Schools, clubs and hobbyists who are learning to program need a two-wheel-drive robot car chassis that they put together themselves and then build on. It comes without cells, controller or leads. The buyer adds these, and later bolts on sensors, arms and beams from a common building kit, at the front and at the rear.

Teachers want to take a drive apart in a lesson, show how it works and close it again, and to order worn pieces singly. Drawers are also full of spare drives and wheels of the hobby "TT" pattern, and these must fit. The car runs indoors on smooth, level floors, is pushed about by hand, and lives in a shelf box.

The maker is a teaching-kit company. It has no welder, and its tooling money doesn't stretch to separate left and right versions of a piece. Buyers have a cross-head screwdriver and a small spanner.

| Item | Target or limit |
|---|---|
| Volume | 30,000 a year |
| Works cost | 8 dollars at most, unpacked |
| Assembled size | 200 x 150 x 75 mm at most |
| Mass, as sold | 300 g at most |
| Payload | 0.4 kg, centred on the deck |
| Supply | 6 V |
| Speed, unloaded | 0.6 m/s at least |
| Current, one motor stalled | 1.5 A at most |
| Building kit | 4 mm holes and M4 threads in 8 mm steps |
| TT wheel seat | 5.4 mm round, two flats 3.7 mm apart |
| TT drive fixing | two M3 screws 17.5 mm apart, 20.5 mm from the axle; 4 mm peg 11 mm from the axle |
| Micro servo in the deck | body 12 x 23 mm, screws 28 mm apart |

---

**What the car has to carry and push**

With 0.4 kg on a chassis of about 245 g, the weight is 0.645 x 9.81 = 6.3 N. The deck's middle lies 30 mm ahead of the axle and the front support 78.5 mm ahead, so the support takes 6.3 x 30/78.5 = 2.4 N and each wheel about 2 N. If the support slides at a friction of 0.3, it drags with 0.7 N. With the tyres' rolling loss that makes 0.8 N, or 0.4 x 32.5 = 13 N mm at each wheel.

**Three points on the floor**

1. *Two driven wheels and a ball.* Four driven wheels double the cost of the drives. A swivelling caster wheel has to swing round whenever the car reverses, and pushes the nose aside. A 14 mm steel ball rolls any way at once.

2. *Wheels of 65 mm.* They stay under the 75 mm limit and put the deck 50.5 mm above the floor. The rear ears rise to about 59 mm, still below the tyres' tops.

**One folded tray instead of a plate with brackets**

3. *Shape.* A flat plate needs brackets for the drives and has no upright faces for beams. A moulded tray needs slides on four sides and inserts for its threads. One sheet with six bends gives a deck, side walls for the drives, a front wall with an inward flange for the ball, and a rear wall with a lip. Its corners stay open, so nothing is welded.

4. *Material.* The frame is 2 mm aluminium 5052-H32, estimated at 116 g. In 1.5 mm steel it would weigh 116 x 2.93 x 0.75 = 255 g, and the car 384 g. Load doesn't set the thickness: 4 N in the middle of a 20 mm strip across the deck gives 86 N mm / 13.3 mm³ = 6.5 MPa, or 17 at the lead hole, of about 190 at yield. The M4 threads do, as 2 mm holds 2.9 turns.

5. *Heights.* The axle lies 18 mm below the deck's top. A drive 22.5 mm tall then clears the bend by 2.75 mm. Walls 31 mm high put the flange 19.5 mm above the floor.

6. *Places to build on.* The side walls run on as ears, which makes the frame 172.5 mm long. Each front ear has eight 4 mm holes on a 16 mm circle; each rear ear has two rows of three, with the holes 8 mm apart along the row. The front wall, rear wall and lip carry five M4 threads. A 12.5 x 24 mm window with end notches takes the servo and its screws.

**A right angle and 1:47.6 between wall and wheel**

7. *Motor along the car.* A 130-size motor is 37 mm long over its shaft. Two set across the car would take 75 of the 86 mm between the walls. Laid lengthwise, each drive's housing stands about 19 mm in from its wall, and the middle stays free for the servo and leads.

8. *Gears.* At 65 mm, 0.6 m/s is 176 rpm, so a 10,500 rpm motor allows 1:59 at most. A worm would do it in one step, but it would lock the wheels when the car is pushed. Two equal spur stages would need a wheel of 69 teeth, 34.5 mm across at module 0.5, against 29 mm under the deck. Four stages fit: 9:24 through a crown gear, which turns the corner, then 10:35, 18:27 and 10:34. Together they make 1:47.6, which gives 220 rpm and 0.75 m/s.

9. *Two axles for four gears.* The crown and third gears run on a 2 mm steel pin, 11.25 mm ahead of the output shaft. The second gear idles on the shaft itself.

10. *Torque.* The wheel gives 20 N mm in service, against the 13 needed, and 80 stalled. Stall pushes with 80/32.5 = 2.5 N a wheel. That is six times the 0.4 N that rolling asks, so only a blocked wheel stalls. The last mesh carries 80/8.5 = 9.4 N over a 2.9 mm face; tooth stress, also from a hand's shove, is still to be worked out.

11. *Bearings.* The wheel's 2 N, 23.2 mm out from the housing's joint, puts 3.7 N on the outer bore, and the last gear adds up to 1.9 N in service: 5.6/(5.6 x 2.6) = 0.38 MPa. How long a greased ABS bore lasts at that must be shown by a running test; the cost limit rules out ball bearings.

12. *Made, not bought.* A complete TT drive is probably cheaper. Ours closes with screws and comes apart into pieces that can be sold singly, as teachers ask. The bare motor, the pin and the screws are bought.

13. *No left and right.* The housing is the same above and below the motor's axis, so the same drive, turned half round, serves both sides.

**Wheels that a hand can fit**

14. The hub's bore tapers. Its grip on the shaft falls from 0.1 mm at the floor to 0.01 mm at the mouth. The push needed, and the ABS's creep, are to be tested. The tyre's beads are 1.2 mm under the rim, so it holds by its own stretch.

**Making**

- Frame: pierced and blanked in a progressive die, bent, jig-drilled and tapped, then anodised red. With over ninety openings, a laser would cost too much time at 30,000 a year. Holes beside bends and slots are drilled after bending.
- Housing halves and rims: injection-moulded ABS, drafted 0.6°.
- Crown, second and third gears and output shaft: moulded acetal, with gates away from the teeth. The motor pinion is nylon, so that it runs against a different plastic.
- Ball holder: moulded nylon, with one slide for the hooks that keep the ball.
- Motor straps: moulded TPU. Tyres: natural rubber, pressed in a mould with a separate core.
- Bought: two motors, a 14 mm ball, two 2 x 18 pins, four 2 x 14 tapping screws, four M3 x 30 and two M3 x 8 screws, six M3 nuts.

**Leads**

Each motor ends in two solder tabs that face the car's middle. Buyers have no soldering iron, so this is open: the motors need push-on terminals, or schools must be asked whether they can solder. The buyer's leads go up through the 12.5 mm hole in the deck. Fuse and switch belong to the buyer's supply.

**Assembly and service**

1. Press the pinion on the motor's shaft and the pin into the outer half. If a hand can't, the works must.
2. Load the output shaft, third gear, second gear, motor and crown gear, all from one side, and grease the teeth and bearings.
3. Close the inner half, drive two screws and hook the strap over the motor.
4. Stretch on the tyres, snap in the ball, and screw its holder under the flange.
5. Set the drives inside the walls. Tighten the long screws to only 0.1 N m, since they clamp plastic.
6. Push on the wheels last, with the shaft's inner end backed up. They cover the screw heads, so they also come off first.

**Check against the brief**

| Target | Verdict |
|---|---|
| Volume | suits the tooling chosen; cycle times are to be worked out |
| Cost | not costed; die, mouldings and plain bores serve it, but the 8 dollars must be reckoned before release |
| Size | met: 172.5 x 127.6 x 65 mm, within 200 x 150 x 75 |
| Mass | about 245 g estimated; to be tested by weighing |
| Payload | to be tested; 13 of 20 N mm by reckoning |
| Supply, speed | met: 0.75 m/s at 6 V, over the 0.6 asked |
| Stall current | met: 1 A of 1.5 A |
| Building kit | met: front wall, lip and each row of the rear ears keep the 8 mm step, as do four of the eight holes in each front ear, and the other four are the same square turned by 45°; the rear ears' two rows slope at 27° and stand 14.3 mm apart, which puts each upper hole 14.3/cos 27° = 16 mm, or two steps, straight above a lower one; the deck's 3 mm board holes are off the grid, but aren't for the kit |
| TT drives | met: wall holes at 17.5, 20.5 and 11 mm |
| TT wheels | to be tested: the seat is right at its tip, but its draft adds 0.13 mm along the hub, and must go if spares bind |
| Servo | met: 0.5 mm free across the body, 1 mm along it |
| Drive opens with hand tools | met: two cross-head screws; how often the screws can be driven again into ABS is to be tested |
| No left and right pieces | met: the drive turns half round |

Weak spots:

- The gears need bores and centres within a 0.03 mm band, reached by sizing core pins at the moulds' try-out. With all play taken up, I estimate contact ratios of only 1.2 to 1.4.
- The nuts are plain and lightly tightened, so they need a look now and then; locking nuts wouldn't do, as their own drag can use up the 0.1 N m.
- The ball's holder clears the floor by 3.7 mm, which suits smooth floors only.
- A load set behind the axle takes weight off the ball and can tip the car back; the car's own weight lies about 27 mm ahead of the axle, so on the rearmost holes some 245 x 27/53 = 125 g does. This stays open until a rear skid or a load limit is added.
- The rear ears' holes form a slanted pattern, not a square one. A beam fits along a row or upright across both, but a kit plate can't use three holes out of both rows. The maker must say if beams suffice; otherwise the rows must be redrawn square.

design.py (build123d, millimetres) builds the pieces and their assembly, and ends with product, the parts list, where each made piece names the folder of its shop programs. Its other words: bodies: what moves as one, the first standing still; joins: how the copies of a body hold; joints: a tree, each at 0 in the pose drawn; couples: gears, screws, belts and cables; rolls: how it runs on the floor; order: each copy with the way it comes from, and how far; show: about six seconds of the product at work; along: threaded on before the wire is fixed; carries: the load of its use; yearly: how many are made in a year; spec: the ratings, loads, sizes and flows of such a product; drives: what moves each axis; tools: tool points with their payload. Part 1 of 2:

FILE: design.py
"""Two-wheel-drive robot car chassis: a folded aluminium frame, two 1:48 gearmotors, two wheels and a ball caster.

The axle lies along x at y = 0 and the caster end, the front, points to -y.
"""
from collections import namedtuple
from math import acos, copysign, cos, degrees, pi, radians, sin, sqrt, tan

from build123d import *


UP = (Align.CENTER, Align.CENTER, Align.MIN)
DOWN = (Align.CENTER, Align.CENTER, Align.MAX)
SIDES = (1, -1)
DRAFT = 0.6  # mouldings, degrees
LEAN = tan(radians(DRAFT))
LEAD_IN = 0.3
ROOT_R = 0.4  # inside corners of mouldings

# ---- Frame: origin on top of the deck, above the middle of the axle ----
SHEET = 2
BEND_R = 2  # one thickness, for 5052-H32
KNEE = BEND_R + SHEET
FRAME_W = 90
FRAME_H = 31
FRONT = -87.5
REAR = 27.5
AXLE_DROP = 18
FRONT_W = 84
REAR_W = 80
RELIEF_W = 2
RELIEF_X = 39  # where the corner reliefs end
GRID = 8  # the building-kit hole grid
GRID_HOLE = 4
M3_CLEAR = 3.4
M4 = 4

EAR_Y = -103
EAR_R = 12
EAR_BORE = 8
EAR_HOLES = 8
TAIL_ROOT = 24.5
TAIL_END = 57.5
TAIL_H = 25
TAIL_ANGLE = 27
TAIL_R = 3.5
TAIL_MARGIN = 4.5
TAIL_HOLES = 3
L_SLOT = [(-72, -18), (-72, -10), (-60, -10)]
AXLE_HOLE = 8
PEG_HOLE = 4.5
HOOK_SLOT = (-34, -30.5)  # room for the gearbox's strap hook

FLANGE_EDGE = -72
FLANGE_R = 5
CASTER_Y = -78.5
CASTER_PITCH = 40
SPARE_PITCH = 64
FACE_Z = -7.2  # upper row of holes in the front wall
SMILE_X = 16
SMILE_L = 12.5
SMILE_Z = -15
SMILE_SAG = 1.1
SMILE_W = 2
LIP_W = 48
LIP_EDGE = 11
LIP_HOLE_Y = 19
REAR_FOOT_W = 51
REAR_HOLE_Z = -6.5

# Deck holes (x, y, diameter) and slots (x0, y0, x1, y1, width)
CABLE_HOLE = (0, -30, 12.5)
BOARD_HOLES = [(x, y, 3) for x, y in [(5.3, 1), (-17.7, 1), (19, -24.5), (-25, -32), (-31.5, -9), (25.5, -42.5), (-18, -54.5),
                                      (18, -68.5), (-18, -68.5), (12.5, -72.5), (-12.5, -72.5)]]
ACCESS_HOLES = [(-17.7, 9.3, 6.4), (-18, -62, 6.4)]
# Next to a bend or a slot, so drilled after bending
EDGE_HOLES = [(5.3, 9.3, 6.4), (12, 21, 6.4), (20, 23, 3), (-30, 20, 3), (-38.5, -52, 3), (-38.5, -25, 3), (35, -72, 10), (-35, -72, 10)]
DECK_SLOTS = [(0, -9.5, 0, 10.5, 3.5), (17, -9.5, 17, 10.5, 3.5), (-17, -9.5, -17, -4.5, 4), (-18.5, -35, -18.5, -27, 3.5),
              (14.3, -31, 33, -31, 3.5), (-6, -80, 6, -80, 3),
              *[(s * 30, -60.5, s * 30, -51, 3.5) for s in SIDES],
              *[(s * 35, 3, s * 35, 12, 3.5) for s in SIDES],
              *[(s * 16.5, -80, s * 32, -80, 3) for s in SIDES]]
SERVO_Y = -57.5  # window for a 9 g micro servo
SERVO_W, SERVO_L = 12.5, 24
SERVO_NOTCH_W, SERVO_NOTCH_L = 2.5, 32
# Openings in the deck's bends: (from, to) along the bend, (from, to) degrees round it
FRONT_GAPS = [((-32, -15), (0, 90)), ((-7, 7), (0, 90)), ((15, 32), (0, 90))]
REAR_GAPS = [((21.5, 33), (40, 90)), ((-36, -28), (40, 90))]
SIDE_GAPS = [((-45, -23), (10, 70))]

# ---- Gearbox, to the sizes of the TT gearmotor: z along the output shaft towards the wheel, seam on z = 0, motor at -x ----
CASE_OUT = 10
CASE_IN = 8.8
CASE_W = 22.5
CASE_FRONT = -26.5
CASE_REAR = 11
CASE_R = 4.5
CASE_WALL = 1.3
MOUNT_X = -20.5
MOUNT_PITCH = 17.5
MOUNT_HOLE = 3.1
MOUNT_BOSS = 5.2
PEG_X, PEG_D, PEG_H = -11, 4, 1.8
COLLAR_D, COLLAR_H = 7.6, 1.6
LUG_END, LUG_W, LUG_T = 16.3, 5.2, 3
LUG_HOLE_X, LUG_HOLE = 13.7, 2.6
NECK_END = -38.5
NECK_D = 23
CHEEK_END, CHEEK_W = -44.5, 10
HOOK_FACE, HOOK_L, HOOK_W, HOOK_H, HOOK_RAMP = -30.5, 4.2, 3, 2.3, 1.2
TIE_AT = (-23.4, 5.2)  # the two housing screws
TIE_BOSS, TIE_PILOT, TIE_CLEAR = 4.2, 1.5, 2.2
TIE_RECESS, TIE_RECESS_H = 4.1, 1.8
CORNER_AT, CORNER_CORE = (-24.2, 8.9), 1.8  # cored front corners
DOWEL_AT = (8.2, 8.4)  # moulded pegs between the halves
DOWEL_D, DOWEL_H, DOWEL_BOSS = 1.6, 2, 3.6
CRADLE_PLAY = 0.2  # round the motor's can; the halves close on its nose and on two ribs each
CRADLE_RIB_Y, CRADLE_RIB_W, CRADLE_GRIP = 4, 1, 0.02

# Bearings: the bores and the gear centres are held within a band of 0.03, on core pins that are sized at the moulds' try-out
PIN_PLAY = 0.1  # gears on the ground pin
SHAFT_PLAY = 0.15  # the output shaft in the housing, and the second gear on it
END_PLAY = 0.15
PIN_X = -11.25  # sets the centre distance of all three spur stages
PIN_D, PIN_L, PIN_Z = 2, 18, -7.1
PIN_GRIP, PIN_SLIP = 0.02, 0.04  # the pin is pressed home in the outer half, and the inner half slips over it
PIN_ROOM = 0.6  # beyond its end in the inner half, so that the longest pin of ISO 2338 lets the halves close
PIN_BOSS_D, PIN_FUNNEL = 4.4, 0.6
SHAFT_BOSS_D = 7.7
THRUST_RING = (6.6, 8.6)  # the crown gear's back runs on this ring of the inner half

# Gear train 9:24, 10:35, 18:27, 10:34, which makes 1:47.6. The teeth are cut long: with all play taken up, the
# contact ratios are still 1.2 (middle of the crown's face), 1.3, 1.4 and 1.3
MODULE = 0.5
PRESSURE = radians(20)
BACKLASH = 0.06  # comes off the wheels
ROOT_FLARE = 0.1  # a tooth's foot is this much wider on each side, under its mate's tip
Gear = namedtuple("Gear", "teeth shift tip_r root_r thinned")
MOTOR_PINION = Gear(9, 0.5, 2.95, 1.8, 0)
PINION = Gear(10, 0.5, 3.2, 1.9, 0)
SECOND_WHEEL = Gear(35, -0.5, 9.2, 7.9, BACKLASH)
MID_PINION = Gear(18, 0.25, 5.2, 3.9, 0)
THIRD_WHEEL = Gear(27, -0.25, 7.2, 5.9, BACKLASH)
OUTPUT_WHEEL = Gear(34, 0, 9.15, 7.9, BACKLASH)
CROWN_TEETH, CROWN_R = 24, 7.1
CROWN_BACK, CROWN_ROOT = -4.3, -3.1
CROWN_FACE = [(5.8, -1.95), (6.4, -1.95), (7, -2.05)]  # radius and z of the teeth's tips, across the face
CROWN_SET_BACK, CROWN_BACKLASH = 0.05, 0.1  # its teeth stand back from the pinion and are thinned, as the thrust ring doesn't give
SECOND_Z = (-1.3, 1)
THIRD_Z = (3.4, 4.8)
OUTPUT_Z = (5.4, 8.3)
CROWN_TOP, SECOND_TOP = 1.6, 5.15  # where their pinions end
CROWN_HUB_D, OUTPUT_HUB_D = 3.7, 7.5
GATES = 3  # pin gates in a ring on each gear's back
CROWN_GATE_R, SECOND_GATE_R, THIRD_GATE_R = 5.4, 5.4, 3.8
DIMPLE_D, DIMPLE_H = 1.6, 0.2  # the gates' scars lie sunk in these
MOTOR_PINION_L, MOTOR_PINION_Z = 5.3, 5.1
PINION_GRIP = 0.02  # its bore is this much under the motor's shaft, which strains it by 1 %

# Output shaft of the TT gearmotor: 5.4 with two flats 3.7 apart
SHAFT_D, SHAFT_FLATS = 5.4, 3.7
SHAFT_OUT = 9
SHAFT_ENDS = (-CASE_IN - SHAFT_OUT, CASE_OUT + SHAFT_OUT)
SHAFT_FLAT_L = 7.5
SHAFT_CORE_D, SHAFT_CORE_L = 1.9, 17.5  # cored from both ends, to even the wall

STRAP_T, STRAP_W, STRAP_R = 1, 10.5, 2.5
STRAP_END, STRAP_END_R = -27.3, 3
STRAP_PAD_D, STRAP_EYE = 16.4, 10.2
STRAP_WINDOW = (5.5, 3.4)
STRAP_STRETCH = 0.5  # it is this much shorter than its hooks need, and so pulls the motor home

# ---- Motor, 130 frame: shaft along +z, front of the can on z = 0, terminals on the +x flat ----
MOTOR_D, MOTOR_FLATS = 20.1, 15.1
CAN_L, CAN_WALL, CAP_L = 20, 0.5, 5
NOSE_D, NOSE_H = 6.1, 1.6
CAP_BOSS_D, CAP_BOSS_H, CAP_BOSS_FLAT = 9.6, 2, 3
CAP_SPIGOT, CAP_ROOM = 2.5, (12, 14)
LOCK_W, LOCK_L, LOCK_TAB, LOCK_DEPTH = 4.6, 2, 2.6, 1.6
ROTOR_SHAFT_D, ROTOR_FRONT, ROTOR_BACK = 2, 9.5, -27.8
KNURL_TEETH, KNURL_L = 12, 3.5  # straight knurl under the pinion
KNURL_RISE = 0.05  # rolled: its ridges stand as far above the shaft as its grooves lie under it
CORE_D, CORE_L, CORE_Z = 12.6, 9, -8.5
CORE_HUB, POLE_W, SHOE_T, SHOE_GAP = 4, 2, 1, 1.8
COIL_R, COIL_T = (2.2, 4.5), 1.7
MAGNET_BORE, MAGNET_L, MAGNET_GAP = 13.4, 12, 8
SPRING_WIRE = 0.7
COMMUTATOR_D, COMMUTATOR_Z = 3.6, (-23, -16)
BRUSH_T, BRUSH_W, BRUSH_Z, TERMINAL_Y = 0.3, 2.2, -21.7, 7.3

# ---- Wheel: z outward along the axle, z = 0 in the middle of the tyre ----
TYRE_D, TYRE_W = 65, 15
TRACK = 112.4
TYRE_EDGE = 0.5
TYRE_WALL = 2.5
TYRE_GRIP = 1.2  # the beads are this much smaller than the rim, and stretch onto it
BLOCKS = 30
GROOVE_W, GROOVE_DEPTH, GROOVE_Z = 0.7, 1, 2.8
CROSS_W = 1
CENTRE_Z, CENTRE_W, CENTRE_DEPTH = 0.65, 0.6, 0.3  # two fine grooves beside the centre rib
BLOCK_R = 1
NOTCH_Z, NOTCH_SLANT = 1.4, 0.9
SIPE_L, SIPE_Z, SIPE_W, SIPE_DEPTH = 4.2, 3.9, 0.6, 0.55
RIM_D, RIM_W, RIM_WALL = 53, 15.2, 1.5
BAND_H = 0.9  # ridge between the tyre's beads
WEB_Z = 7
WINDOWS, WINDOW_D, WINDOW_R = 6, 12, 16.5
RIB_T, RIB_H, RIB_DRAFT = 1, 3, 1.5
HUB_D, HUB_GAP = 10.3, 0.8
BORE_D, BORE_FLATS = 5.3, 3.66  # TT wheel bore, at its floor
BORE_DRAFT = 1  # the grip on the shaft falls from 0.1 at the floor to 0.01 at the mouth, so that a hand seats the wheel
HUB_POCKET, HUB_HOLE = 7, 2.2  # the hole vents the bore

# ---- Caster: z = 0 on the flange, +z towards the floor ----
BALL_D = 14
BASE_L, BASE_W, BASE_T = 50, 25, 2.6
BASE_END_R, BASE_SIDE_R = 6, 7
POCKET_AF, POCKET_FLOOR = 5.6, 1.2
FINGER_W, FINGER_R, FINGER_H, FINGER_ROUND = 3.9, 11.6, 15.8, 2.5
BALL_PLAY = 0.1
CATCH = 0.35  # the front and rear fingers hold the ball
SIDE_CATCH = 0.1  # the side fingers only guide the ball: no more lip strips off the core
FINGER_BLEND, FINGER_FOOT = 0.8, 1  # the blend into the base, and how much thicker the fingers are there
SEAT_D, SEAT_HOLE = 7.4, 3.6

# ---- Fasteners ----
HEAD_D, HEAD_H = 5, 2
MOTOR_SCREW_L, CASTER_SCREW_L = 30, 8
NUT_AF, NUT_H = 5.5, 2.4
TIE_D, TIE_L, TIE_HEAD_D, TIE_HEAD_H = 2, 14, 3.8, 1.66

# ---- Heights and places that follow ----
AXLE_Z = TYRE_D / 2
DECK_Z = AXLE_Z + AXLE_DROP
FLANGE_Z = DECK_Z - FRAME_H
SEAM_X = FRAME_W / 2 - SHEET - CASE_OUT
WHEEL_Z = TRACK / 2 - SEAM_X
BALL_Z = FLANGE_Z - BALL_D / 2
MOTOR_X = CASE_FRONT - 0.1
STRAP_X = MOTOR_X - CAN_L - CAP_L
SIDE_BEND = (FRONT + KNEE + RELIEF_W, REAR - KNEE - RELIEF_W)
EAR_Z = EAR_R - FRAME_H


def polar(r, angle):
    return r * cos(radians(angle)), r * sin(radians(angle))


def both(x, y):
    return [(x, y), (x, -y)]


def corners(sketch, *points):
    return [sketch.vertices().sort_by_distance((*p, 0))[0] for p in points]


# ================================ Frame ================================

def tail_point(y, rise=0.0):
    """A point at y on the middle line of the rear ear, or rise above it."""
    return y, TAIL_H / 2 - FRAME_H + (y - TAIL_ROOT) * tan(radians(TAIL_ANGLE)) + rise


TAIL_COLUMNS = [TAIL_END - TAIL_MARGIN - k * GRID * cos(radians(TAIL_ANGLE)) for k in range(TAIL_HOLES)]
EAR_RING = [(EAR_Y + u, EAR_Z + v, GRID_HOLE) for u, v in (polar(GRID, 360 * k / EAR_HOLES) for k in range(EAR_HOLES))]
WALL_HOLES = [(EAR_Y, EAR_Z, EAR_BORE), (0, -AXLE_DROP, AXLE_HOLE), (PEG_X, -AXLE_DROP, PEG_HOLE),
              *[(MOUNT_X, s * MOUNT_PITCH / 2 - AXLE_DROP, M3_CLEAR) for s in SIDES],
              *[(*tail_point(y, s * GRID), GRID_HOLE) for y in TAIL_COLUMNS for s in SIDES]]
WALL_SLOTS = [(HOOK_SLOT[0], -AXLE_DROP, HOOK_SLOT[1], -AXLE_DROP, PEG_HOLE),
              (*tail_point(TAIL_COLUMNS[-1]), *tail_point(TAIL_COLUMNS[0]), GRID_HOLE)]
L_SLOTS = [(*a, *b, GRID_HOLE) for a, b in zip(L_SLOT, L_SLOT[1:])]
FACE_HOLES = [(s * 3 * GRID, z, GRID_HOLE) for s in SIDES for z in (FACE_Z, FACE_Z - 2 * GRID)]
FACE_THREADS = [(s * GRID, FACE_Z, M4) for s in SIDES]
FLANGE_HOLES = [(s * pitch / 2, CASTER_Y, d) for s in SIDES for pitch, d in ((CASTER_PITCH, M3_CLEAR), (SPARE_PITCH, GRID_HOLE))]
LIP_THREADS = [(s * GRID, LIP_HOLE_Y, M4) for s in SIDES]
REAR_THREADS = [(0, REAR_HOLE_Z, M4)]


def openings(holes=(), slots=()):
    with BuildSketch() as cut:
        for u, v, d in holes:
            with Locations((u, v)):
                Circle(d / 2)
        for u0, v0, u1, v1, width in slots:
            SlotCenterPoint(((u0 + u1) / 2, (v0 + v1) / 2), (u1, v1), width)
    return cut.sketch


def deck_outline():
    with BuildSketch() as deck:
        with Locations((0, (FRONT + REAR) / 2)):
            Rectangle(FRAME_W - 2 * KNEE, REAR - FRONT - 2 * KNEE)
        for y in (SIDE_BEND[0] - RELIEF_W / 2, SIDE_BEND[1] + RELIEF_W / 2):
            for s in SIDES:
                SlotCenterPoint((s * FRAME_W / 2, y), (s * (RELIEF_X + RELIEF_W / 2), y), RELIEF_W, mode=Mode.SUBTRACT)
    return deck.sketch


def servo_window():
    with BuildSketch() as window:
        with Locations((0, SERVO_Y)):
            RectangleRounded(SERVO_W, SERVO_L, 0.5)
            SlotOverall(SERVO_NOTCH_L, SERVO_NOTCH_W, rotation=90)
    return window.sketch


def wall_outline():
    """A side wall with both its ears, in y and z."""
    ear_top = EAR_Z + EAR_R
    tips = [tail_point(TAIL_END, s * TAIL_H / 2) for s in (-1, 1)]
    notches = [(SIDE_BEND[1], TAIL_H - FRAME_H), (SIDE_BEND[0], ear_top)]
    with BuildSketch() as wall:
        with BuildLine():
            Polyline((EAR_Y, -FRAME_H), (TAIL_ROOT, -FRAME_H), *tips, tail_point(TAIL_ROOT, TAIL_H / 2), notches[0],
                     (SIDE_BEND[1], -KNEE), (SIDE_BEND[0], -KNEE), notches[1], (EAR_Y, ear_top))
            ThreePointArc((EAR_Y, ear_top), (EAR_Y - EAR_R, EAR_Z), (EAR_Y, -FRAME_H))
        make_face()
        fillet(corners(wall, *tips), TAIL_R)
        fillet(corners(wall, *notches), SHEET / 2)
    return wall.sketch


def smiles():
    with BuildSketch() as slots:
        for s in SIDES:
            with BuildLine(mode=Mode.PRIVATE):
                arc = ThreePointArc((s * SMILE_X - SMILE_L / 2, SMILE_Z), (s * SMILE_X, SMILE_Z - SMILE_SAG), (s * SMILE_X + SMILE_L / 2, SMILE_Z))
            SlotArc(arc, SMILE_W)
    return slots.sketch


def rear_outline():
    half = [(REAR_W / 2, -KNEE), (REAR_FOOT_W / 2, KNEE - FRAME_H)]
    with BuildSketch() as wall:
        Polygon(*[(-x, z) for x, z in half], *half[::-1], align=None)
    return wall.sketch


def flange_outline(width, root, edge):
    with BuildSketch() as flange:
        with Locations((0, (root + edge) / 2)):
            Rectangle(width, abs(edge - root))
        fillet(corners(flange, (width / 2, edge), (-width / 2, edge)), FLANGE_R)
    return flange.sketch


def bend(plane, centre, start, way, span, sweep=(0, 90)):
    """A bend about centre, seen on plane: from the direction start, turning way, over span along the plane's normal."""
    a, b = (start + way * angle for angle in sweep)
    with BuildPart() as part:
        with BuildSketch(plane.offset(span[0])):
            with Locations(centre):
                Circle(KNEE)
                Circle(BEND_R, mode=Mode.SUBTRACT)
                Polygon((0, 0), *[polar(3 * KNEE, angle) for angle in sorted((a, b))], align=None, mode=Mode.INTERSECT)
        extrude(amount=span[1] - span[0])
    return part.part


def make_frame():
    low = KNEE - FRAME_H
    across = (-FRONT_W / 2, FRONT_W / 2)
    section = Plane.ZX
    with BuildPart() as frame:
        # Deck
        with BuildSketch():
            add(deck_outline())
            add(openings([CABLE_HOLE, *BOARD_HOLES, *ACCESS_HOLES], DECK_SLOTS), mode=Mode.SUBTRACT)
            add(servo_window(), mode=Mode.SUBTRACT)
        extrude(amount=-SHEET)
        # Side walls
        for s in SIDES:
            add(bend(section, (-KNEE, s * (FRAME_W / 2 - KNEE)), 0, s, SIDE_BEND))
            with BuildSketch(Plane.YZ.offset(s * FRAME_W / 2)):
                add(wall_outline())
                add(openings(EAR_RING + WALL_HOLES, WALL_SLOTS + L_SLOTS), mode=Mode.SUBTRACT)
            extrude(amount=SHEET, dir=(-s, 0, 0))
        # Front wall and caster flange
        add(bend(Plane.YZ, (FRONT + KNEE, -KNEE), 90, 1, across))
        with BuildSketch(Plane.XZ.offset(-FRONT)):
            with Locations((0, -FRAME_H / 2)):
                Rectangle(FRONT_W, FRAME_H - 2 * KNEE)
            add(openings(FACE_HOLES + FACE_THREADS), mode=Mode.SUBTRACT)
            add(smiles(), mode=Mode.SUBTRACT)
        extrude(amount=SHEET, dir=(0, 1, 0))
        add(bend(Plane.YZ, (FRONT + KNEE, low), 180, 1, across))
        with BuildSketch(Plane.XY.offset(-FRAME_H)):
            add(flange_outline(FRONT_W, FRONT + KNEE, FLANGE_EDGE))
            add(openings(FLANGE_HOLES), mode=Mode.SUBTRACT)
        extrude(amount=SHEET)
        # Rear wall and lip
        add(bend(Plane.YZ, (REAR - KNEE, -KNEE), 90, -1, (-REAR_W / 2, REAR_W / 2)))
        with BuildSketch(Plane.XZ.offset(-REAR)):
            add(rear_outline())
            add(openings(REAR_THREADS), mode=Mode.SUBTRACT)
        extrude(amount=SHEET, dir=(0, -1, 0))
        add(bend(Plane.YZ, (REAR - KNEE, low), 0, -1, (-LIP_W / 2, LIP_W / 2)))
        with BuildSketch(Plane.XY.offset(-FRAME_H)):
            add(flange_outline(LIP_W, REAR - KNEE, LIP_EDGE))
            add(openings(LIP_THREADS), mode=Mode.SUBTRACT)
        extrude(amount=SHEET)
        # Openings in the bends, and the holes that are drilled after bending
        for span, sweep in FRONT_GAPS:
            add(bend(Plane.YZ, (FRONT + KNEE, -KNEE), 90, 1, span, sweep), mode=Mode.SUBTRACT)
        for span, sweep in REAR_GAPS:
            add(bend(Plane.YZ, (REAR - KNEE, -KNEE), 90, -1, span, sweep), mode=Mode.SUBTRACT)
        for span, sweep in SIDE_GAPS:
            add(bend(section, (-KNEE, KNEE - FRAME_W / 2), 0, -1, span, sweep), mode=Mode.SUBTRACT)
        extrude(openings(EDGE_HOLES), amount=KNEE, dir=(0, 0, -1), mode=Mode.SUBTRACT)
    return frame.part


# =============================== Gearbox ===============================

def flatted(d, flats, rotation=0):
    """A circle with two flats that face +x and -x."""
    with BuildSketch() as section:
        Circle(d / 2)
        Rectangle(flats, d + 1, rotation=rotation, mode=Mode.INTERSECT)
    return section.sketch


def case_outline(inset):
    with BuildSketch() as outline:
        with Locations(((CASE_FRONT + CASE_REAR) / 2, 0)):
            Rectangle(CASE_REAR - CASE_FRONT - 2 * inset, CASE_W - 2 * inset)
        fillet(outline.vertices().group_by(Axis.X)[-1], CASE_R - inset)
    return outline.sketch


def post(d, z0, z1):
    """A drafted round boss or core pin, d across at its tip z1 and wider at its root z0."""
    height = abs(z1 - z0)
    with BuildPart() as part:
        with Locations(Pos(0, 0, z0) * Rot(0 if z1 > z0 else 180, 0, 0)):
            Cone(d / 2 + height * LEAN, d / 2, height, align=UP)
    return part.part


def gear_room(depth):
    """The room for the gears in a housing half, less the bosses that stand in it."""
    floor = depth - CASE_WALL
    with BuildPart() as room:
        extrude(case_outline(CASE_WALL), amount=floor, taper=DRAFT)
        fillet(room.faces().sort_by(Axis.Z)[-1].edges(), ROOT_R)
        for at, d in [((MOUNT_X, MOUNT_PITCH / 2), MOUNT_BOSS), (TIE_AT, TIE_BOSS), (CORNER_AT, DOWEL_BOSS + 1), (DOWEL_AT, DOWEL_BOSS)]:
            with Locations(*both(*at)):
                add(post(d, floor, 0), mode=Mode.SUBTRACT)
    return room.solids().sort_by(SortBy.VOLUME)[-1]


def neck():
    """Half of the motor's cradle, with its cheek and the strap's hook."""
    with BuildPart() as room:
        with BuildSketch(Plane.YZ.offset(CASE_FRONT + 1)):
            add(flatted(MOTOR_D + CRADLE_PLAY, MOTOR_FLATS + CRADLE_PLAY, 90))
        extrude(amount=CHEEK_END - CASE_FRONT - 2)
    with BuildPart() as cradle:
        with BuildSketch():
            with Locations(((NECK_END + CASE_FRONT + 1) / 2, 0)):
                Rectangle(CASE_FRONT + 1 - NECK_END, CASE_W)
        extrude(amount=CASE_IN, taper=DRAFT)
        with BuildSketch(Plane.YZ):
            Circle(NECK_D / 2)
        extrude(amount=CHEEK_END, mode=Mode.INTERSECT)
        with BuildSketch(Plane.XY.offset(CASE_IN)):
            with Locations((NECK_END, 0)):
                RectangleRounded(2 * (NECK_END - CHEEK_END), CHEEK_W, 2)
        extrude(amount=(MOTOR_FLATS + CRADLE_PLAY) / 2 - CASE_IN)
        add(room.part, mode=Mode.SUBTRACT)
        # Two ribs bear on the motor's flat, so that the pinion can't lift out of the crown gear
        with BuildSketch(Plane.XY.offset(MOTOR_FLATS / 2 - CRADLE_GRIP)):
            with Locations(*both((CASE_FRONT + CHEEK_END) / 2, CRADLE_RIB_Y)):
                SlotOverall(CASE_FRONT - CHEEK_END - 4, CRADLE_RIB_W)
        extrude(amount=CRADLE_PLAY)
        with BuildSketch(Plane.XZ):
            Polygon((HOOK_FACE - HOOK_L, CASE_IN), (HOOK_FACE, CASE_IN), (HOOK_FACE, CASE_IN + HOOK_H),
                    (HOOK_FACE - HOOK_L + HOOK_RAMP, CASE_IN + HOOK_H), align=None)
        extrude(amount=HOOK_W / 2, both=True)
        # The face that the motor bears on leans with the core
        with BuildSketch(Plane.XZ):
            Polygon((CASE_FRONT, 0), (CASE_FRONT + 0.5, 0), (CASE_FRONT + 0.5, CASE_IN), (CASE_FRONT - CASE_IN * LEAN, CASE_IN), align=None)
        seat = extrude(amount=NECK_D / 2, both=True, mode=Mode.PRIVATE)
        add(seat & room.part)
    return cradle.part


def case_half(depth):
    """What both housing halves share; the seam lies on z = 0 and the outer face on z = depth."""
    with BuildPart() as half:
        extrude(case_outline(0), amount=depth, taper=DRAFT)
        fillet(half.faces().sort_by(Axis.Z)[-1].edges(), 0.4)
        add(neck())
        with BuildSketch():
            with Locations((CASE_REAR, 0)):
                RectangleRounded(2 * (LUG_END - CASE_REAR), LUG_W, 1.2)
        extrude(amount=LUG_T / 2)
        add(gear_room(depth), mode=Mode.SUBTRACT)
        with Locations((LUG_HOLE_X, 0)):
            Cylinder(LUG_HOLE / 2, LUG_T, mode=Mode.SUBTRACT)
        with Locations(*both(MOUNT_X, MOUNT_PITCH / 2)):
            add(post(MOUNT_HOLE, 0, depth), mode=Mode.SUBTRACT)
        with Locations(*both(*CORNER_AT)):
            add(post(CORNER_CORE, 0, depth - 2 * CASE_WALL), mode=Mode.SUBTRACT)
        with Locations((CASE_FRONT, 0)):
            Cylinder(NOSE_D / 2, 2 * CASE_WALL + 1, rotation=(0, 90, 0), mode=Mode.SUBTRACT)
    return half.part


def shaft_d(z):
    """The output shaft's diameter at z; with its draft it grows from each end towards the gear."""
    return SHAFT_D + 2 * LEAN * (SHAFT_ENDS[1] - z if z > OUTPUT_Z[0] else z - SHAFT_ENDS[0])


def bore(mouth, end, d_mouth, d_end=None, lead_in=LEAD_IN):
    """A bore along z that one core pin forms: it has a lead-in at its mouth, and never widens towards its end."""
    r, throat = d_mouth / 2, mouth + copysign(lead_in, end - mouth)
    with BuildPart() as hole:
        with BuildSketch(Plane.XZ):
            with BuildLine():
                Polyline((0, mouth), (r + lead_in, mouth), (r, throat), ((d_end or d_mouth) / 2, end), (0, end), close=True)
            make_face()
        revolve(axis=Axis.Z)
    return hole.part


def shaft_bore(mouth, end, way=1):
    """A running bore that follows the output shaft's taper; way is -1 in a piece that is turned over."""
    throat = mouth + copysign(LEAD_IN, end - mouth)
    return bore(mouth, end, shaft_d(way * throat) + SHAFT_PLAY, shaft_d(way * end) + SHAFT_PLAY)


def make_outer_case():
    """The half that lies against the frame's wall."""
    floor, collar = CASE_OUT - CASE_WALL, CASE_OUT + COLLAR_H
    with BuildPart() as case:
        add(case_half(CASE_OUT))
        with Locations((0, 0, CASE_OUT)):
            Cone(COLLAR_D / 2, COLLAR_D / 2 - 0.1, COLLAR_H, align=UP)
        with Locations((PEG_X, 0, CASE_OUT)):
            Cylinder(PEG_D / 2, PEG_H, align=UP)
        chamfer(case.faces().sort_by(Axis.Z)[-1].edges(), LEAD_IN)
        add(shaft_bore(floor, collar), mode=Mode.SUBTRACT)
        with Locations((PIN_X, 0)):
            add(bore(floor, PIN_Z + PIN_L, PIN_D - PIN_GRIP), mode=Mode.SUBTRACT)
        with Locations(*both(*TIE_AT)):
            add(post(TIE_PILOT, 0, floor - 1), mode=Mode.SUBTRACT)
        with Locations(*both(*DOWEL_AT)):
            add(post(DOWEL_D, 0, floor - 1), mode=Mode.SUBTRACT)
    return case.part


def make_inner_case():
    """The half that faces the middle of the robot; built seam down like the other, and turned over to meet it."""
    floor, shaft_boss, ring = CASE_IN - CASE_WALL, END_PLAY - SECOND_Z[0], -CROWN_BACK
    with BuildPart() as case:
        add(case_half(CASE_IN))
        add(post(SHAFT_BOSS_D, floor, shaft_boss))
        add(shaft_bore(shaft_boss, CASE_IN, way=-1), mode=Mode.SUBTRACT)
        with Locations((PIN_X, 0)):
            add(post(THRUST_RING[1], floor, ring))
            add(post(THRUST_RING[0], ring, floor), mode=Mode.SUBTRACT)
            add(post(PIN_BOSS_D, floor, ring + END_PLAY))
            add(bore(ring + END_PLAY, PIN_ROOM - PIN_Z, PIN_D + PIN_SLIP, lead_in=PIN_FUNNEL), mode=Mode.SUBTRACT)
        # Screw heads lie sunk in the outer face
        with Locations(*[(*p, floor) for p in both(*TIE_AT)]):
            Cylinder(TIE_RECESS / 2 + 0.8, TIE_RECESS_H, align=DOWN)
        with Locations(*both(*TIE_AT)):
            add(post(TIE_CLEAR, 0, CASE_IN), mode=Mode.SUBTRACT)
        with Locations(*[(*p, CASE_IN) for p in both(*TIE_AT)]):
            Cylinder(TIE_RECESS / 2, TIE_RECESS_H, align=DOWN, mode=Mode.SUBTRACT)
        with Locations(*both(*DOWEL_AT)):
            Cylinder(DOWEL_D / 2, DOWEL_H, align=DOWN)
        chamfer(case.edges().group_by(Axis.Z)[0], LEAD_IN)
    return case.part


def base_r(gear):
    return MODULE * gear.teeth / 2 * cos(PRESSURE)


def half_tooth(gear, r):
    """Half the angle, in radians, that a tooth takes at radius r: an involute, radial under the base circle."""
    thickness = MODULE * (pi / 2 + 2 * gear.shift * tan(PRESSURE)) - gear.thinned
    angle = acos(min(base_r(gear) / r, 1))
    return thickness / (MODULE * gear.teeth) + tan(PRESSURE) - PRESSURE - tan(angle) + angle


def spur(gear, gap_first=False):
    """An involute spur gear's outline, with a tooth or a gap on +x."""
    foot = gear.root_r + ROOT_FLARE
    start = max(foot, base_r(gear))
    radii = [gear.root_r, *[foot] * (foot < start), *[start + (gear.tip_r - start) * (k / 4) ** 2 for k in range(5)]]
    halves = [degrees(half_tooth(gear, r) + ROOT_FLARE / r * (r == gear.root_r)) for r in radii]
    step = 360 / gear.teeth
    with BuildSketch() as outline:
        with BuildLine():
            for k in range(gear.teeth):
                middle = step * (k + gap_first / 2)
                rising, falling = ([polar(r, middle + s * half) for r, half in zip(radii, halves)] for s in (-1, 1))
                for flank in (rising, falling):
                    Polyline(*flank[:-4])
                    ThreePointArc(*flank[-5:-2])
                    ThreePointArc(*flank[-3:])
                Line(rising[-1], falling[-1])
                Line(falling[0], polar(gear.root_r, middle + step - halves[0]))
        make_face()
    return outline.sketch


def pinion_teeth(gear, z0, z1, gap_first=False):
    """A compound gear's pinion, chamfered at z1, the end that slides into mesh."""
    with BuildPart() as teeth:
        with BuildSketch(Plane.XY.offset(z0)):
            add(spur(gear, gap_first))
        extrude(amount=z1 - z0)
        with Locations((0, 0, z1)):
            Cone(gear.tip_r - LEAD_IN + z1 - z0, gear.tip_r - LEAD_IN, z1 - z0, align=DOWN, mode=Mode.INTERSECT)
    return teeth.part


def gate_places(r):
    return [polar(r, 360 * k / GATES) for k in range(GATES)]


def dimples(r, back):
    with BuildPart() as hollows:
        with Locations(*[(*at, back) for at in gate_places(r)]):
            Cone(DIMPLE_D / 2, DIMPLE_D / 2 - DIMPLE_H, DIMPLE_H, align=UP)
    return hollows.part


def crown_tooth(r, tip):
    """The section of a crown tooth at radius r: that of the rack which the motor pinion meets there."""
    rolling = r * MOTOR_PINION.teeth / CROWN_TEETH
    slope = tan(acos(base_r(MOTOR_PINION) / rolling))
    half = pi * r / CROWN_TEETH - rolling * half_tooth(MOTOR_PINION, rolling) - CROWN_BACKLASH / 2
    side = [(half - (z + CROWN_SET_BACK + rolling) * slope, z) for z in (CROWN_ROOT, tip)]
    with BuildSketch(Plane.YZ.offset(r)) as section:
        Polygon(*side, *[(-y, z) for y, z in side[::-1]], align=None)
    return section.sketch


def make_motor_pinion():
    """A light press, keyed by the shaft's knurl; the closed end stops on the shaft and takes the gate."""
    with BuildPart() as pinion:
        extrude(spur(MOTOR_PINION, gap_first=True), amount=MOTOR_PINION_L)
        add(bore(0, ROTOR_FRONT - MOTOR_PINION_Z, ROTOR_SHAFT_D - PINION_GRIP), mode=Mode.SUBTRACT)
    return pinion.part


def make_crown_gear():
    """Runs free on the pin; the tooth force holds its back on the thrust ring."""
    top = THIRD_Z[0] - END_PLAY
    with BuildPart() as gear:
        with Locations((0, 0, CROWN_BACK)):
            Cylinder(CROWN_R, CROWN_ROOT - CROWN_BACK, align=UP)
        tooth = loft([crown_tooth(*at) for at in CROWN_FACE], ruled=True, mode=Mode.PRIVATE)
        with PolarLocations(0, CROWN_TEETH):
            add(tooth)
        add(pinion_teeth(PINION, CROWN_ROOT, CROWN_TOP))
        add(post(CROWN_HUB_D, CROWN_TOP, top))
        add(bore(top, CROWN_BACK, PIN_D + PIN_PLAY), mode=Mode.SUBTRACT)
        add(dimples(CROWN_GATE_R, CROWN_BACK), mode=Mode.SUBTRACT)
    return gear.part


def make_second_gear():
    """Runs free on the output shaft."""
    with BuildPart() as gear:
        with BuildSketch(Plane.XY.offset(SECOND_Z[0])):
            add(spur(SECOND_WHEEL))
        extrude(amount=SECOND_Z[1] - SECOND_Z[0])
        add(pinion_teeth(MID_PINION, SECOND_Z[1], SECOND_TOP))
        add(shaft_bore(SECOND_TOP, SECOND_Z[0]), mode=Mode.SUBTRACT)
        add(dimples(SECOND_GATE_R, SECOND_Z[0]), mode=Mode.SUBTRACT)
    return gear.part


def make_third_gear():
    """Runs free on the pin, between the crown gear and the outer half."""
    top = CASE_OUT - CASE_WALL - END_PLAY
    with BuildPart() as gear:
        with BuildSketch(Plane.XY.offset(THIRD_Z[0])):
            add(spur(THIRD_WHEEL, gap_first=True))
        extrude(amount=THIRD_Z[1] - THIRD_Z[0])
        add(pinion_teeth(PINION, THIRD_Z[1], top, gap_first=True))
        add(bore(top, THIRD_Z[0], PIN_D + PIN_PLAY), mode=Mode.SUBTRACT)
        add(dimples(THIRD_GATE_R, THIRD_Z[0]), mode=Mode.SUBTRACT)
    return gear.part


def make_output_shaft():
    inner, outer = SHAFT_ENDS
    thrust = (SECOND_TOP + END_PLAY, CASE_OUT - CASE_WALL - END_PLAY)
    with BuildPart() as shaft:
        add(post(SHAFT_D, thrust[0], inner))
        with Locations((0, 0, thrust[0])):
            Cylinder(OUTPUT_HUB_D / 2, thrust[1] - thrust[0], align=UP)
        add(post(SHAFT_D, thrust[1], outer))
        chamfer(shaft.edges().group_by(Axis.Z)[0] + shaft.edges().group_by(Axis.Z)[-1], LEAD_IN)
        with BuildSketch(Plane.YZ):
            for end, root in ((inner, inner + SHAFT_FLAT_L), (outer, outer - SHAFT_FLAT_L)):
                with BuildLine():
                    Polyline((SHAFT_FLATS / 2, end), (SHAFT_FLATS / 2 + SHAFT_FLAT_L * LEAN, root), (SHAFT_D, root), (SHAFT_D, end), close=True)
                make_face()
            mirror(about=Plane.YZ)
        extrude(amount=SHAFT_D, both=True, mode=Mode.SUBTRACT)
        with BuildSketch(Plane.XY.offset(OUTPUT_Z[0])):
            add(spur(OUTPUT_WHEEL))
        extrude(amount=OUTPUT_Z[1] - OUTPUT_Z[0])
        for end, way in ((inner, 1), (outer, -1)):
            add(post(SHAFT_CORE_D - 2 * SHAFT_CORE_L * LEAN, end, end + way * SHAFT_CORE_L), mode=Mode.SUBTRACT)
    return shaft.part


def strap_pad():
    """The strap's middle, which bears on the motor's end cap, in y and z."""
    flat = CASE_IN - STRAP_R
    with BuildSketch() as pad:
        with BuildLine():
            for s in SIDES:
                ThreePointArc((s * STRAP_W / 2, -s * flat), (s * STRAP_PAD_D / 2, 0), (s * STRAP_W / 2, s * flat))
                Line((s * STRAP_W / 2, s * flat), (-s * STRAP_W / 2, s * flat))
        make_face()
    return pad.sketch


def make_strap():
    flat = CASE_IN - STRAP_R
    with BuildPart() as strap:
        with BuildSketch(Plane.XZ):
            for grow, mode in ((STRAP_T, Mode.ADD), (0, Mode.SUBTRACT)):
                with Locations((STRAP_X / 2, 0)):
                    RectangleRounded(2 * grow - STRAP_X, 2 * (CASE_IN + grow), STRAP_R + grow, mode=mode)
        extrude(amount=STRAP_W / 2, both=True)
        with BuildSketch():
            with Locations((STRAP_X, 0)):
                RectangleRounded(2 * (STRAP_END - STRAP_X), STRAP_W, STRAP_END_R)
            with Locations((HOOK_FACE - STRAP_STRETCH - STRAP_WINDOW[0] / 2, 0)):
                Rectangle(*STRAP_WINDOW, mode=Mode.SUBTRACT)
        extrude(amount=CASE_OUT, both=True, mode=Mode.INTERSECT)
        with BuildSketch(Plane.YZ.offset(STRAP_X)):
            add(strap_pad())
        extrude(amount=STRAP_T, dir=(-1, 0, 0))
        with Locations((STRAP_X, 0, 0)):
            Cylinder(STRAP_EYE / 2, flat, rotation=(0, 90, 0), mode=Mode.SUBTRACT)
    return strap.part


# ========================= Motor (bought whole) =========================

def can_section(inset=0.0):
    return flatted(MOTOR_D - 2 * inset, MOTOR_FLATS - 2 * inset)


def make_motor_can():
    tab_z = LOCK_L / 2 - CAN_L
    with BuildPart() as can:
        extrude(can_section(), amount=-CAN_L)
        fillet(can.faces().sort_by(Axis.Z)[-1].edges(), 0.9)
        Cylinder(NOSE_D / 2, NOSE_H, align=UP)
        with BuildSketch(Plane.XY.offset(-CAN_WALL)):
            add(can_section(CAN_WALL))
        extrude(amount=-CAN_L, mode=Mode.SUBTRACT)
        with Locations((0, 0, NOSE_H - CAN_WALL)):
            Cylinder(NOSE_D / 2 - CAN_WALL, NOSE_H, align=DOWN, mode=Mode.SUBTRACT)
        Cylinder(ROTOR_SHAFT_D / 2 + 0.4, NOSE_H, align=UP, mode=Mode.SUBTRACT)
        # A tab at each round side is bent into the end cap
        with Locations((0, 0, -CAN_L)):
            Box(LOCK_W, MOTOR_D + 1, LOCK_L, align=UP, mode=Mode.SUBTRACT)
        for s in SIDES:
            with Locations((0, s * (MOTOR_D - CAN_WALL - 0.1) / 2, tab_z)):
                Box(LOCK_TAB - 0.4, CAN_WALL - 0.1, LOCK_L, align=UP)
            with Locations((0, s * (MOTOR_D - LOCK_DEPTH) / 2, tab_z)):
                Box(LOCK_TAB - 0.4, LOCK_DEPTH - 0.1, CAN_WALL, align=UP)
    return can.part


def make_motor_cap():
    end = -CAN_L - CAP_L
    ledge = LOCK_L / 2 - CAN_L + CAN_WALL
    with BuildPart() as cap:
        with BuildSketch(Plane.XY.offset(-CAN_L)):
            add(can_section())
        extrude(amount=-CAP_L)
        fillet(cap.faces().sort_by(Axis.Z)[0].edges(), 1.3)
        with BuildSketch(Plane.XY.offset(-CAN_L)):
            add(can_section(CAN_WALL))
        extrude(amount=CAP_SPIGOT)
        with BuildSketch(Plane.XY.offset(-CAN_L)):
            add(can_section())
            Rectangle(LOCK_W, MOTOR_D + 1, mode=Mode.INTERSECT)
            Rectangle(LOCK_TAB, MOTOR_D + 1, mode=Mode.SUBTRACT)
        extrude(amount=LOCK_L)
        with Locations(*[(0, s * MOTOR_D / 2, ledge) for s in SIDES]):
            Box(LOCK_TAB, 2 * LOCK_DEPTH, CAN_L, align=DOWN, mode=Mode.SUBTRACT)
        with BuildSketch(Plane.XY.offset(end)):
            Circle(CAP_BOSS_D / 2)
            with Locations((CAP_BOSS_FLAT, 0)):
                Rectangle(CAP_BOSS_D, CAP_BOSS_D, align=(Align.MIN, Align.CENTER), mode=Mode.SUBTRACT)
        extrude(amount=-CAP_BOSS_H)
        with BuildSketch(Plane.XY.offset(COMMUTATOR_Z[0] - END_PLAY)):
            RectangleRounded(*CAP_ROOM, 2)
        extrude(amount=CAN_L, mode=Mode.SUBTRACT)
        Cylinder(ROTOR_SHAFT_D / 2 + 0.02, 2 * CAN_L, align=DOWN, mode=Mode.SUBTRACT)
        with Locations((0, 0, end - CAP_BOSS_H)):
            Cone(ROTOR_SHAFT_D, ROTOR_SHAFT_D / 2, 0.6, align=UP, mode=Mode.SUBTRACT)
        with Locations(*[(MOTOR_FLATS / 2, s * (COMMUTATOR_D + BRUSH_T) / 2, BRUSH_Z) for s in SIDES]):
            Box(MOTOR_FLATS / 2, BRUSH_T, BRUSH_W, mode=Mode.SUBTRACT)
    return cap.part


def make_motor_brush():
    """A leaf that bears on the commutator and ends outside the cap in a solder tab."""
    with BuildPart() as brush:
        with Locations((-COMMUTATOR_D / 2, COMMUTATOR_D / 2, 0)):
            Box((MOTOR_FLATS + COMMUTATOR_D) / 2 + BRUSH_T, BRUSH_T, BRUSH_W, align=(Align.MIN, Align.MIN, Align.CENTER))
        with BuildSketch(Plane.YZ.offset(MOTOR_FLATS / 2)):
            with Locations((COMMUTATOR_D / 2, 0)):
                Rectangle(TERMINAL_Y - (BRUSH_W + COMMUTATOR_D) / 2, BRUSH_W, align=(Align.MIN, Align.CENTER))
            with Locations((TERMINAL_Y - BRUSH_W / 2, 0)):
                Circle(BRUSH_W / 2)
                Circle(BRUSH_W / 4, mode=Mode.SUBTRACT)
        extrude(amount=BRUSH_T)
    return brush.part


def make_motor_magnet():
    with BuildPart() as magnet:
        with BuildSketch(Plane.XY.offset(CORE_Z)):
            add(can_section(CAN_WALL))
            Circle(MAGNET_BORE / 2, mode=Mode.SUBTRACT)
            with Locations((0, MAGNET_GAP / 2)):
                Rectangle(MOTOR_D, MOTOR_D, align=(Align.CENTER, Align.MIN), mode=Mode.INTERSECT)
        extrude(amount=MAGNET_L / 2, both=True)
    return magnet.part


def make_magnet_spring():
    """A wire hairpin that spreads the two magnets against the can."""
    x, y = MOTOR_FLATS / 2 - CAN_WALL - SPRING_WIRE / 2, (MAGNET_GAP - SPRING_WIRE) / 2
    tip, bow = CORE_Z + MAGNET_L / 2, CORE_Z - MAGNET_L / 2 - 1
    with BuildPart() as spring:
        with BuildLine() as wire:
            FilletPolyline((x, y, tip), (x, y, bow), (x, -y, bow), (x, -y, tip), radius=2)
        with BuildSketch(Plane.XY.offset(tip)):
            with Locations((x, y)):
                Circle(SPRING_WIRE / 2)
        sweep(path=wire.line)
    return spring.part


def make_motor_bush():
    with BuildPart() as bush:
        with Locations((0, 0, NOSE_H - CAN_WALL)):
            Cylinder(NOSE_D / 2 - CAN_WALL, NOSE_H + 0.4, align=DOWN)
            Cylinder(ROTOR_SHAFT_D / 2 + 0.02, NOSE_H + 0.4, align=DOWN, mode=Mode.SUBTRACT)
    return bush.part


def make_rotor():
    """Knurled shaft, thrust sleeve and three-pole laminated core."""
    knurl = Plane.XY.offset(ROTOR_FRONT - 2 * LEAD_IN)
    with BuildPart() as rotor:
        with Locations((0, 0, ROTOR_BACK)):
            Cylinder(ROTOR_SHAFT_D / 2, ROTOR_FRONT - ROTOR_BACK, align=UP)
        chamfer(rotor.edges().filter_by(GeomType.CIRCLE), 0.2)
        with Locations(knurl):
            Cylinder(ROTOR_SHAFT_D, KNURL_L, align=DOWN, mode=Mode.SUBTRACT)
        with BuildSketch(knurl):
            Polygon(*[polar(ROTOR_SHAFT_D / 2 + KNURL_RISE * (-1) ** k, 180 * k / KNURL_TEETH) for k in range(2 * KNURL_TEETH)], align=None)
        extrude(amount=-KNURL_L)
        with Locations((0, 0, CORE_Z)):
            Cylinder(COMMUTATOR_D / 2, -CAN_WALL - 0.4 - END_PLAY - CORE_Z, align=UP)
        with BuildSketch(Plane.XY.offset(CORE_Z)):
            Circle(CORE_D / 2)
            Circle(CORE_D / 2 - SHOE_T, mode=Mode.SUBTRACT)
            with PolarLocations(CORE_D / 2, 3, start_angle=60):
                Rectangle(4 * SHOE_T, SHOE_GAP, mode=Mode.SUBTRACT)
            Circle(CORE_HUB / 2)
            with PolarLocations(0, 3):
                Rectangle((CORE_D - SHOE_T) / 2, POLE_W, align=(Align.MIN, Align.CENTER))
        extrude(amount=CORE_L / 2, both=True)
    return rotor.part


def make_rotor_coil():
    with BuildPart() as coil:
        with BuildSketch(Plane.YZ.offset(COIL_R[0])):
            with Locations((0, CORE_Z)):
                RectangleRounded(POLE_W + 2 * COIL_T, CORE_L + 2 * COIL_T, COIL_T)
                Rectangle(POLE_W, CORE_L, mode=Mode.SUBTRACT)
        extrude(amount=COIL_R[1] - COIL_R[0])
    return coil.part


def make_commutator():
    with BuildPart() as commutator:
        with Locations((0, 0, COMMUTATOR_Z[0])):
            Cylinder(COMMUTATOR_D / 2, COMMUTATOR_Z[1] - COMMUTATOR_Z[0], align=UP)
            with PolarLocations(COMMUTATOR_D / 2, 3):
                Box(0.6, 0.25, 4.5, align=UP, mode=Mode.SUBTRACT)  # gaps between the segments
        with Locations((0, 0, COMMUTATOR_Z[1])):
            Cylinder(COMMUTATOR_D / 2 + 0.8, 1.5, align=DOWN)
            with PolarLocations(COMMUTATOR_D / 2 + 1, 3, start_angle=60):
                Box(2, 1, 0.3, align=DOWN)  # tabs for the coils' ends
        Cylinder(ROTOR_SHAFT_D / 2, 2 * CAN_L, align=DOWN, mode=Mode.SUBTRACT)
    return commutator.part


# ================================ Wheel ================================

def make_rim():
    r, side = RIM_D / 2, RIM_W / 2
    band = TYRE_W / 2 - TYRE_WALL - 0.05
    hub_end = FRAME_W / 2 + HUB_GAP - TRACK / 2
    shaft_end = SHAFT_ENDS[1] - WHEEL_Z
    web, mouth = WEB_Z - RIM_WALL, 2 * (shaft_end - hub_end) * tan(radians(BORE_DRAFT))
    roots = [(HUB_D / 2 + (web - hub_end) * LEAN, web), (r - RIM_WALL - (web + side) * LEAN, web)]
    seat = [(r + BAND_H - 0.1, band - 0.4), (r, band), (r - TYRE_WALL * LEAN, side - LEAD_IN), (r - LEAD_IN, side)]
    with BuildPart() as rim:
        with BuildSketch(Plane.XZ) as section:
            Polygon((0, hub_end), (HUB_D / 2, hub_end), *roots, (r - RIM_WALL, -side), *[(x, -z) for x, z in seat[::-1]],
                    (r + BAND_H, 0), *seat, (r - RIM_WALL, side), (r - RIM_WALL - 0.5, WEB_Z), (0, WEB_Z), align=None)
            fillet(corners(section, *roots), ROOT_R)
        revolve(axis=Axis.Z)
        with BuildSketch(Plane.XY.offset(web)):
            with PolarLocations((HUB_D / 2 + r - RIM_WALL) / 2, WINDOWS, start_angle=180 / WINDOWS):
                Rectangle(r - HUB_D / 2 - RIM_WALL + 1, RIB_T)
        extrude(amount=-RIB_H, taper=RIB_DRAFT)
        with Locations((0, 0, web)):
            with PolarLocations(WINDOW_R, WINDOWS):
                Cylinder(WINDOW_D / 2, RIM_WALL, align=UP, mode=Mode.SUBTRACT)
        add(post(HUB_POCKET, WEB_Z, shaft_end + RIM_WALL), mode=Mode.SUBTRACT)
        with BuildSketch(Plane.XY.offset(shaft_end)):
            add(flatted(BORE_D, BORE_FLATS, 90))
        with BuildSketch(Plane.XY.offset(hub_end)):
            add(flatted(BORE_D + mouth, BORE_FLATS + mouth, 90))
        loft(ruled=True, mode=Mode.SUBTRACT)
        chamfer(rim.faces().sort_by(Axis.Z)[0].inner_wires()[0].edges(), LEAD_IN)
        Cylinder(HUB_HOLE / 2, TYRE_W, mode=Mode.SUBTRACT)
    return rim.part


def tread_block():
    """The grooves of one shoulder block, along and across the tread: a cross groove between rounded corners, its notch, and a U-shaped sipe."""
    start, out = -pi * TYRE_D / BLOCKS / 2, TYRE_W / 2 + 1
    notch = (start + NOTCH_SLANT, NOTCH_Z + GROOVE_W / 2)
    with BuildSketch() as grooves:
        with Locations((start, GROOVE_Z)):
            Rectangle(CROSS_W + 2 * BLOCK_R, out, align=(Align.CENTER, Align.MIN))
        with Locations(*[(start + s * (CROSS_W + SIPE_L) / 2, GROOVE_Z + GROOVE_W / 2 - 0.1) for s in SIDES]):
            RectangleRounded(SIPE_L, 2 * out, BLOCK_R, align=(Align.CENTER, Align.MIN), mode=Mode.SUBTRACT)
        add(openings(slots=[(start, GROOVE_Z, *notch, GROOVE_W)]))
        with Locations((0, out)):
            RectangleRounded(SIPE_L, 2 * (out - SIPE_Z), 0.9)
            RectangleRounded(SIPE_L - 2 * SIPE_W, 2 * (out - SIPE_Z - SIPE_W), 0.9 - SIPE_W, mode=Mode.SUBTRACT)
        Rectangle(TYRE_W, 2 * out, mode=Mode.INTERSECT)
    return grooves.sketch

def make_tyre():
    r, side, bead = TYRE_D / 2, TYRE_W / 2, (RIM_D - TYRE_GRIP) / 2
    crown = side - TYRE_EDGE
    shoulder = sqrt(r ** 2 - crown ** 2)  # the tread is crowned to the tyre's own radius
    floor = Plane(origin=(r - SIPE_DEPTH, 0, 0), x_dir=(0, 1, 0), z_dir=(crown, 0, r - shoulder))
    with BuildPart() as grooves:
        with BuildSketch(floor):
            add(tread_block())
        extrude(amount=TYRE_WALL)
        mirror(about=Plane.XY)
    with BuildPart() as tyre:
        with BuildSketch(Plane.XZ):
            with BuildLine():
                Polyline((shoulder, crown), (shoulder - 2 * TYRE_EDGE, side), (bead, side), (bead, -side), (shoulder - 2 * TYRE_EDGE, -side), (shoulder, -crown))
                ThreePointArc((shoulder, -crown), (r, 0), (shoulder, crown))
            make_face()
            with Locations((bead, 0)):
                RectangleRounded(2 * (r - TYRE_WALL - 0.3 - bead), TYRE_W - 2 * TYRE_WALL, 1.5, mode=Mode.SUBTRACT)
            with Locations(*both(r, GROOVE_Z)):
                Rectangle(2 * GROOVE_DEPTH, GROOVE_W, mode=Mode.SUBTRACT)
            with Locations(*both(r, CENTRE_Z)):
                Rectangle(2 * CENTRE_DEPTH, CENTRE_W, mode=Mode.SUBTRACT)
        revolve(axis=Axis.Z)
        with PolarLocations(0, BLOCKS):
            add(grooves.part, mode=Mode.SUBTRACT)
    return tyre.part


# ================================ Caster ================================

def caster_base():
    """A diamond: straight sides that touch a circle at each end and one at each side."""
    end, side = BASE_L / 2 - BASE_END_R, BASE_W / 2 - BASE_SIDE_R
    span = sqrt(end ** 2 + side ** 2)
    normal = degrees(acos((BASE_SIDE_R - BASE_END_R) / span) - acos(end / span))  # of a side, from the x axis
    reach = end * cos(radians(normal)) + BASE_END_R
    x, y = reach / cos(radians(normal)), reach / sin(radians(normal))
    with BuildSketch() as base:
        Polygon((x, 0), (0, y), (-x, 0), (0, -y), align=None)
        fillet(corners(base, (x, 0), (-x, 0)), BASE_END_R)
        fillet(corners(base, (0, y), (0, -y)), BASE_SIDE_R)
    return base.sketch


def finger_profile(catch):
    """Two fingers, seen from the side, whose lips close in past the ball's equator to catch less than its radius."""
    socket, centre = BALL_D / 2 + BALL_PLAY, BALL_Z + BALL_PLAY
    lip = BALL_D / 2 - catch
    rise = sqrt(socket ** 2 - lip ** 2)
    outer, foot = (FINGER_R - FINGER_H * LEAN, FINGER_H), (socket - FINGER_FOOT, BASE_T)
    toe = foot[0] - FINGER_BLEND
    with BuildSketch() as profile:
        with BuildLine():
            Polyline((socket, centre), foot, (toe, BASE_T), (toe, 0), (FINGER_R, 0), outer, (socket, FINGER_H), (lip, centre + rise))
            RadiusArc((lip, centre + rise), (socket, centre), socket)
        make_face()
        fillet(corners(profile, outer), FINGER_ROUND)
        fillet(corners(profile, foot), FINGER_BLEND)
        mirror(about=Plane.YZ)
    return profile.sketch


def finger_pair(catch):
    """Two fingers on the x axis, solid with the base and blended into it."""
    flank = (FINGER_W / 2 + FINGER_H * LEAN / 2, BASE_T)
    toe = flank[0] + FINGER_BLEND
    with BuildPart() as fingers:
        with BuildSketch(Plane.XZ):
            add(finger_profile(catch))
        extrude(amount=FINGER_W, both=True)
        with BuildSketch(Plane.YZ) as section:
            Polygon((0, 0), (toe, 0), (toe, BASE_T), flank, (flank[0] - FINGER_H * LEAN, BASE_T + FINGER_H), (0, BASE_T + FINGER_H), align=None)
            fillet(corners(section, flank), FINGER_BLEND)
            mirror(about=Plane.YZ)
        extrude(amount=BASE_L / 2, both=True, mode=Mode.INTERSECT)
    return fingers.part


def make_caster_holder():
    seat = BALL_Z - BALL_D / 2 + 1
    with BuildPart() as holder:
        extrude(caster_base(), amount=BASE_T)
        fillet(holder.faces().sort_by(Axis.Z)[-1].edges(), 0.6)
        add(post(SEAT_D, 0, seat))
        with Locations((0, 0, BALL_Z)):
            Sphere(BALL_D / 2, mode=Mode.SUBTRACT)
        add(post(SEAT_HOLE, 0, seat), mode=Mode.SUBTRACT)
        add(finger_pair(SIDE_CATCH))
        add(finger_pair(CATCH), rotation=(0, 0, 90))
        with Locations(*[(s * CASTER_PITCH / 2, 0) for s in SIDES]):
            Cylinder(M3_CLEAR / 2 - 0.1, BASE_T, align=UP, mode=Mode.SUBTRACT)
        with BuildSketch(Plane.XY.offset(POCKET_FLOOR)):
            with Locations(*[(s * CASTER_PITCH / 2, 0) for s in SIDES]):
                RegularPolygon(POCKET_AF / 2, 6, major_radius=False, rotation=30)
        extrude(amount=BASE_T, mode=Mode.SUBTRACT)
    return holder.part


# ============================ Standard parts ============================

def make_ball():
    with BuildPart() as ball:
        Sphere(BALL_D / 2)
    return ball.part


def cross_head_screw(d, length, head_d, head_h, point):
    """Pan head on z = 0 with a cross recess; point is the length and the end radius of the tip."""
    with BuildPart() as screw:
        with BuildSketch(Plane.XZ) as profile:
            Polygon((0, -length), (point[1], -length), (d / 2, point[0] - length), (d / 2, 0), (head_d / 2, 0), (head_d / 2, head_h), (0, head_h), align=None)
            fillet(corners(profile, (head_d / 2, head_h)), 0.55 * head_h)
        revolve(axis=Axis.Z)
        for plane in (Plane.XZ, Plane.YZ):
            with BuildSketch(plane):
                Polygon((-0.1 * head_d, 0.25 * head_h), (0.1 * head_d, 0.25 * head_h), (0.32 * head_d, head_h), (-0.32 * head_d, head_h), align=None)
            extrude(amount=0.07 * head_d, both=True, mode=Mode.SUBTRACT)
    return screw.part


def make_motor_screw():
    return cross_head_screw(3, MOTOR_SCREW_L, HEAD_D, HEAD_H, (0.35, 1.15))


def make_caster_screw():
    return cross_head_screw(3, CASTER_SCREW_L, HEAD_D, HEAD_H, (0.35, 1.15))


def make_housing_screw():
    return cross_head_screw(TIE_D, TIE_L, TIE_HEAD_D, TIE_HEAD_H, (1.6, 0.2))


def make_nut():
    with BuildPart() as nut:
        with BuildSketch():
            RegularPolygon(NUT_AF / 2, 6, major_radius=False)
        extrude(amount=NUT_H)
        with BuildSketch(Plane.XZ):
            Polygon((1.5, 0), (NUT_AF / 2, 0), (NUT_AF / 2 + 0.6, 0.45), (NUT_AF / 2 + 0.6, NUT_H - 0.45), (NUT_AF / 2, NUT_H), (1.5, NUT_H), align=None)
        revolve(axis=Axis.Z, mode=Mode.INTERSECT)
    return nut.part


def make_gear_pin():
    with BuildPart() as pin:
        Cylinder(PIN_D / 2, PIN_L, align=UP)
        chamfer(pin.edges().filter_by(GeomType.CIRCLE), 0.2)
    return pin.part


# =============================== Assembly ===============================

# The right-hand drive is the left-hand one, turned half round about the robot's length.
DRIVES = [Plane(origin=(s * SEAM_X, 0, AXLE_Z), x_dir=(0, 1, 0), z_dir=(s, 0, 0)).location for s in SIDES]
MOTORS = [drive * Pos(MOTOR_X, 0, 0) * Rot(0, 90, 0) for drive in DRIVES]
CASTER = Pos(0, CASTER_Y, FLANGE_Z) * Rot(0, 180, 0)
FLIP = Rot(180, 0, 0)
MOUNTS = [drive * Pos(*at) for drive in DRIVES for at in both(MOUNT_X, MOUNT_PITCH / 2)]
CASTER_BOLTS = [CASTER * Pos(s * CASTER_PITCH / 2, 0) for s in SIDES]
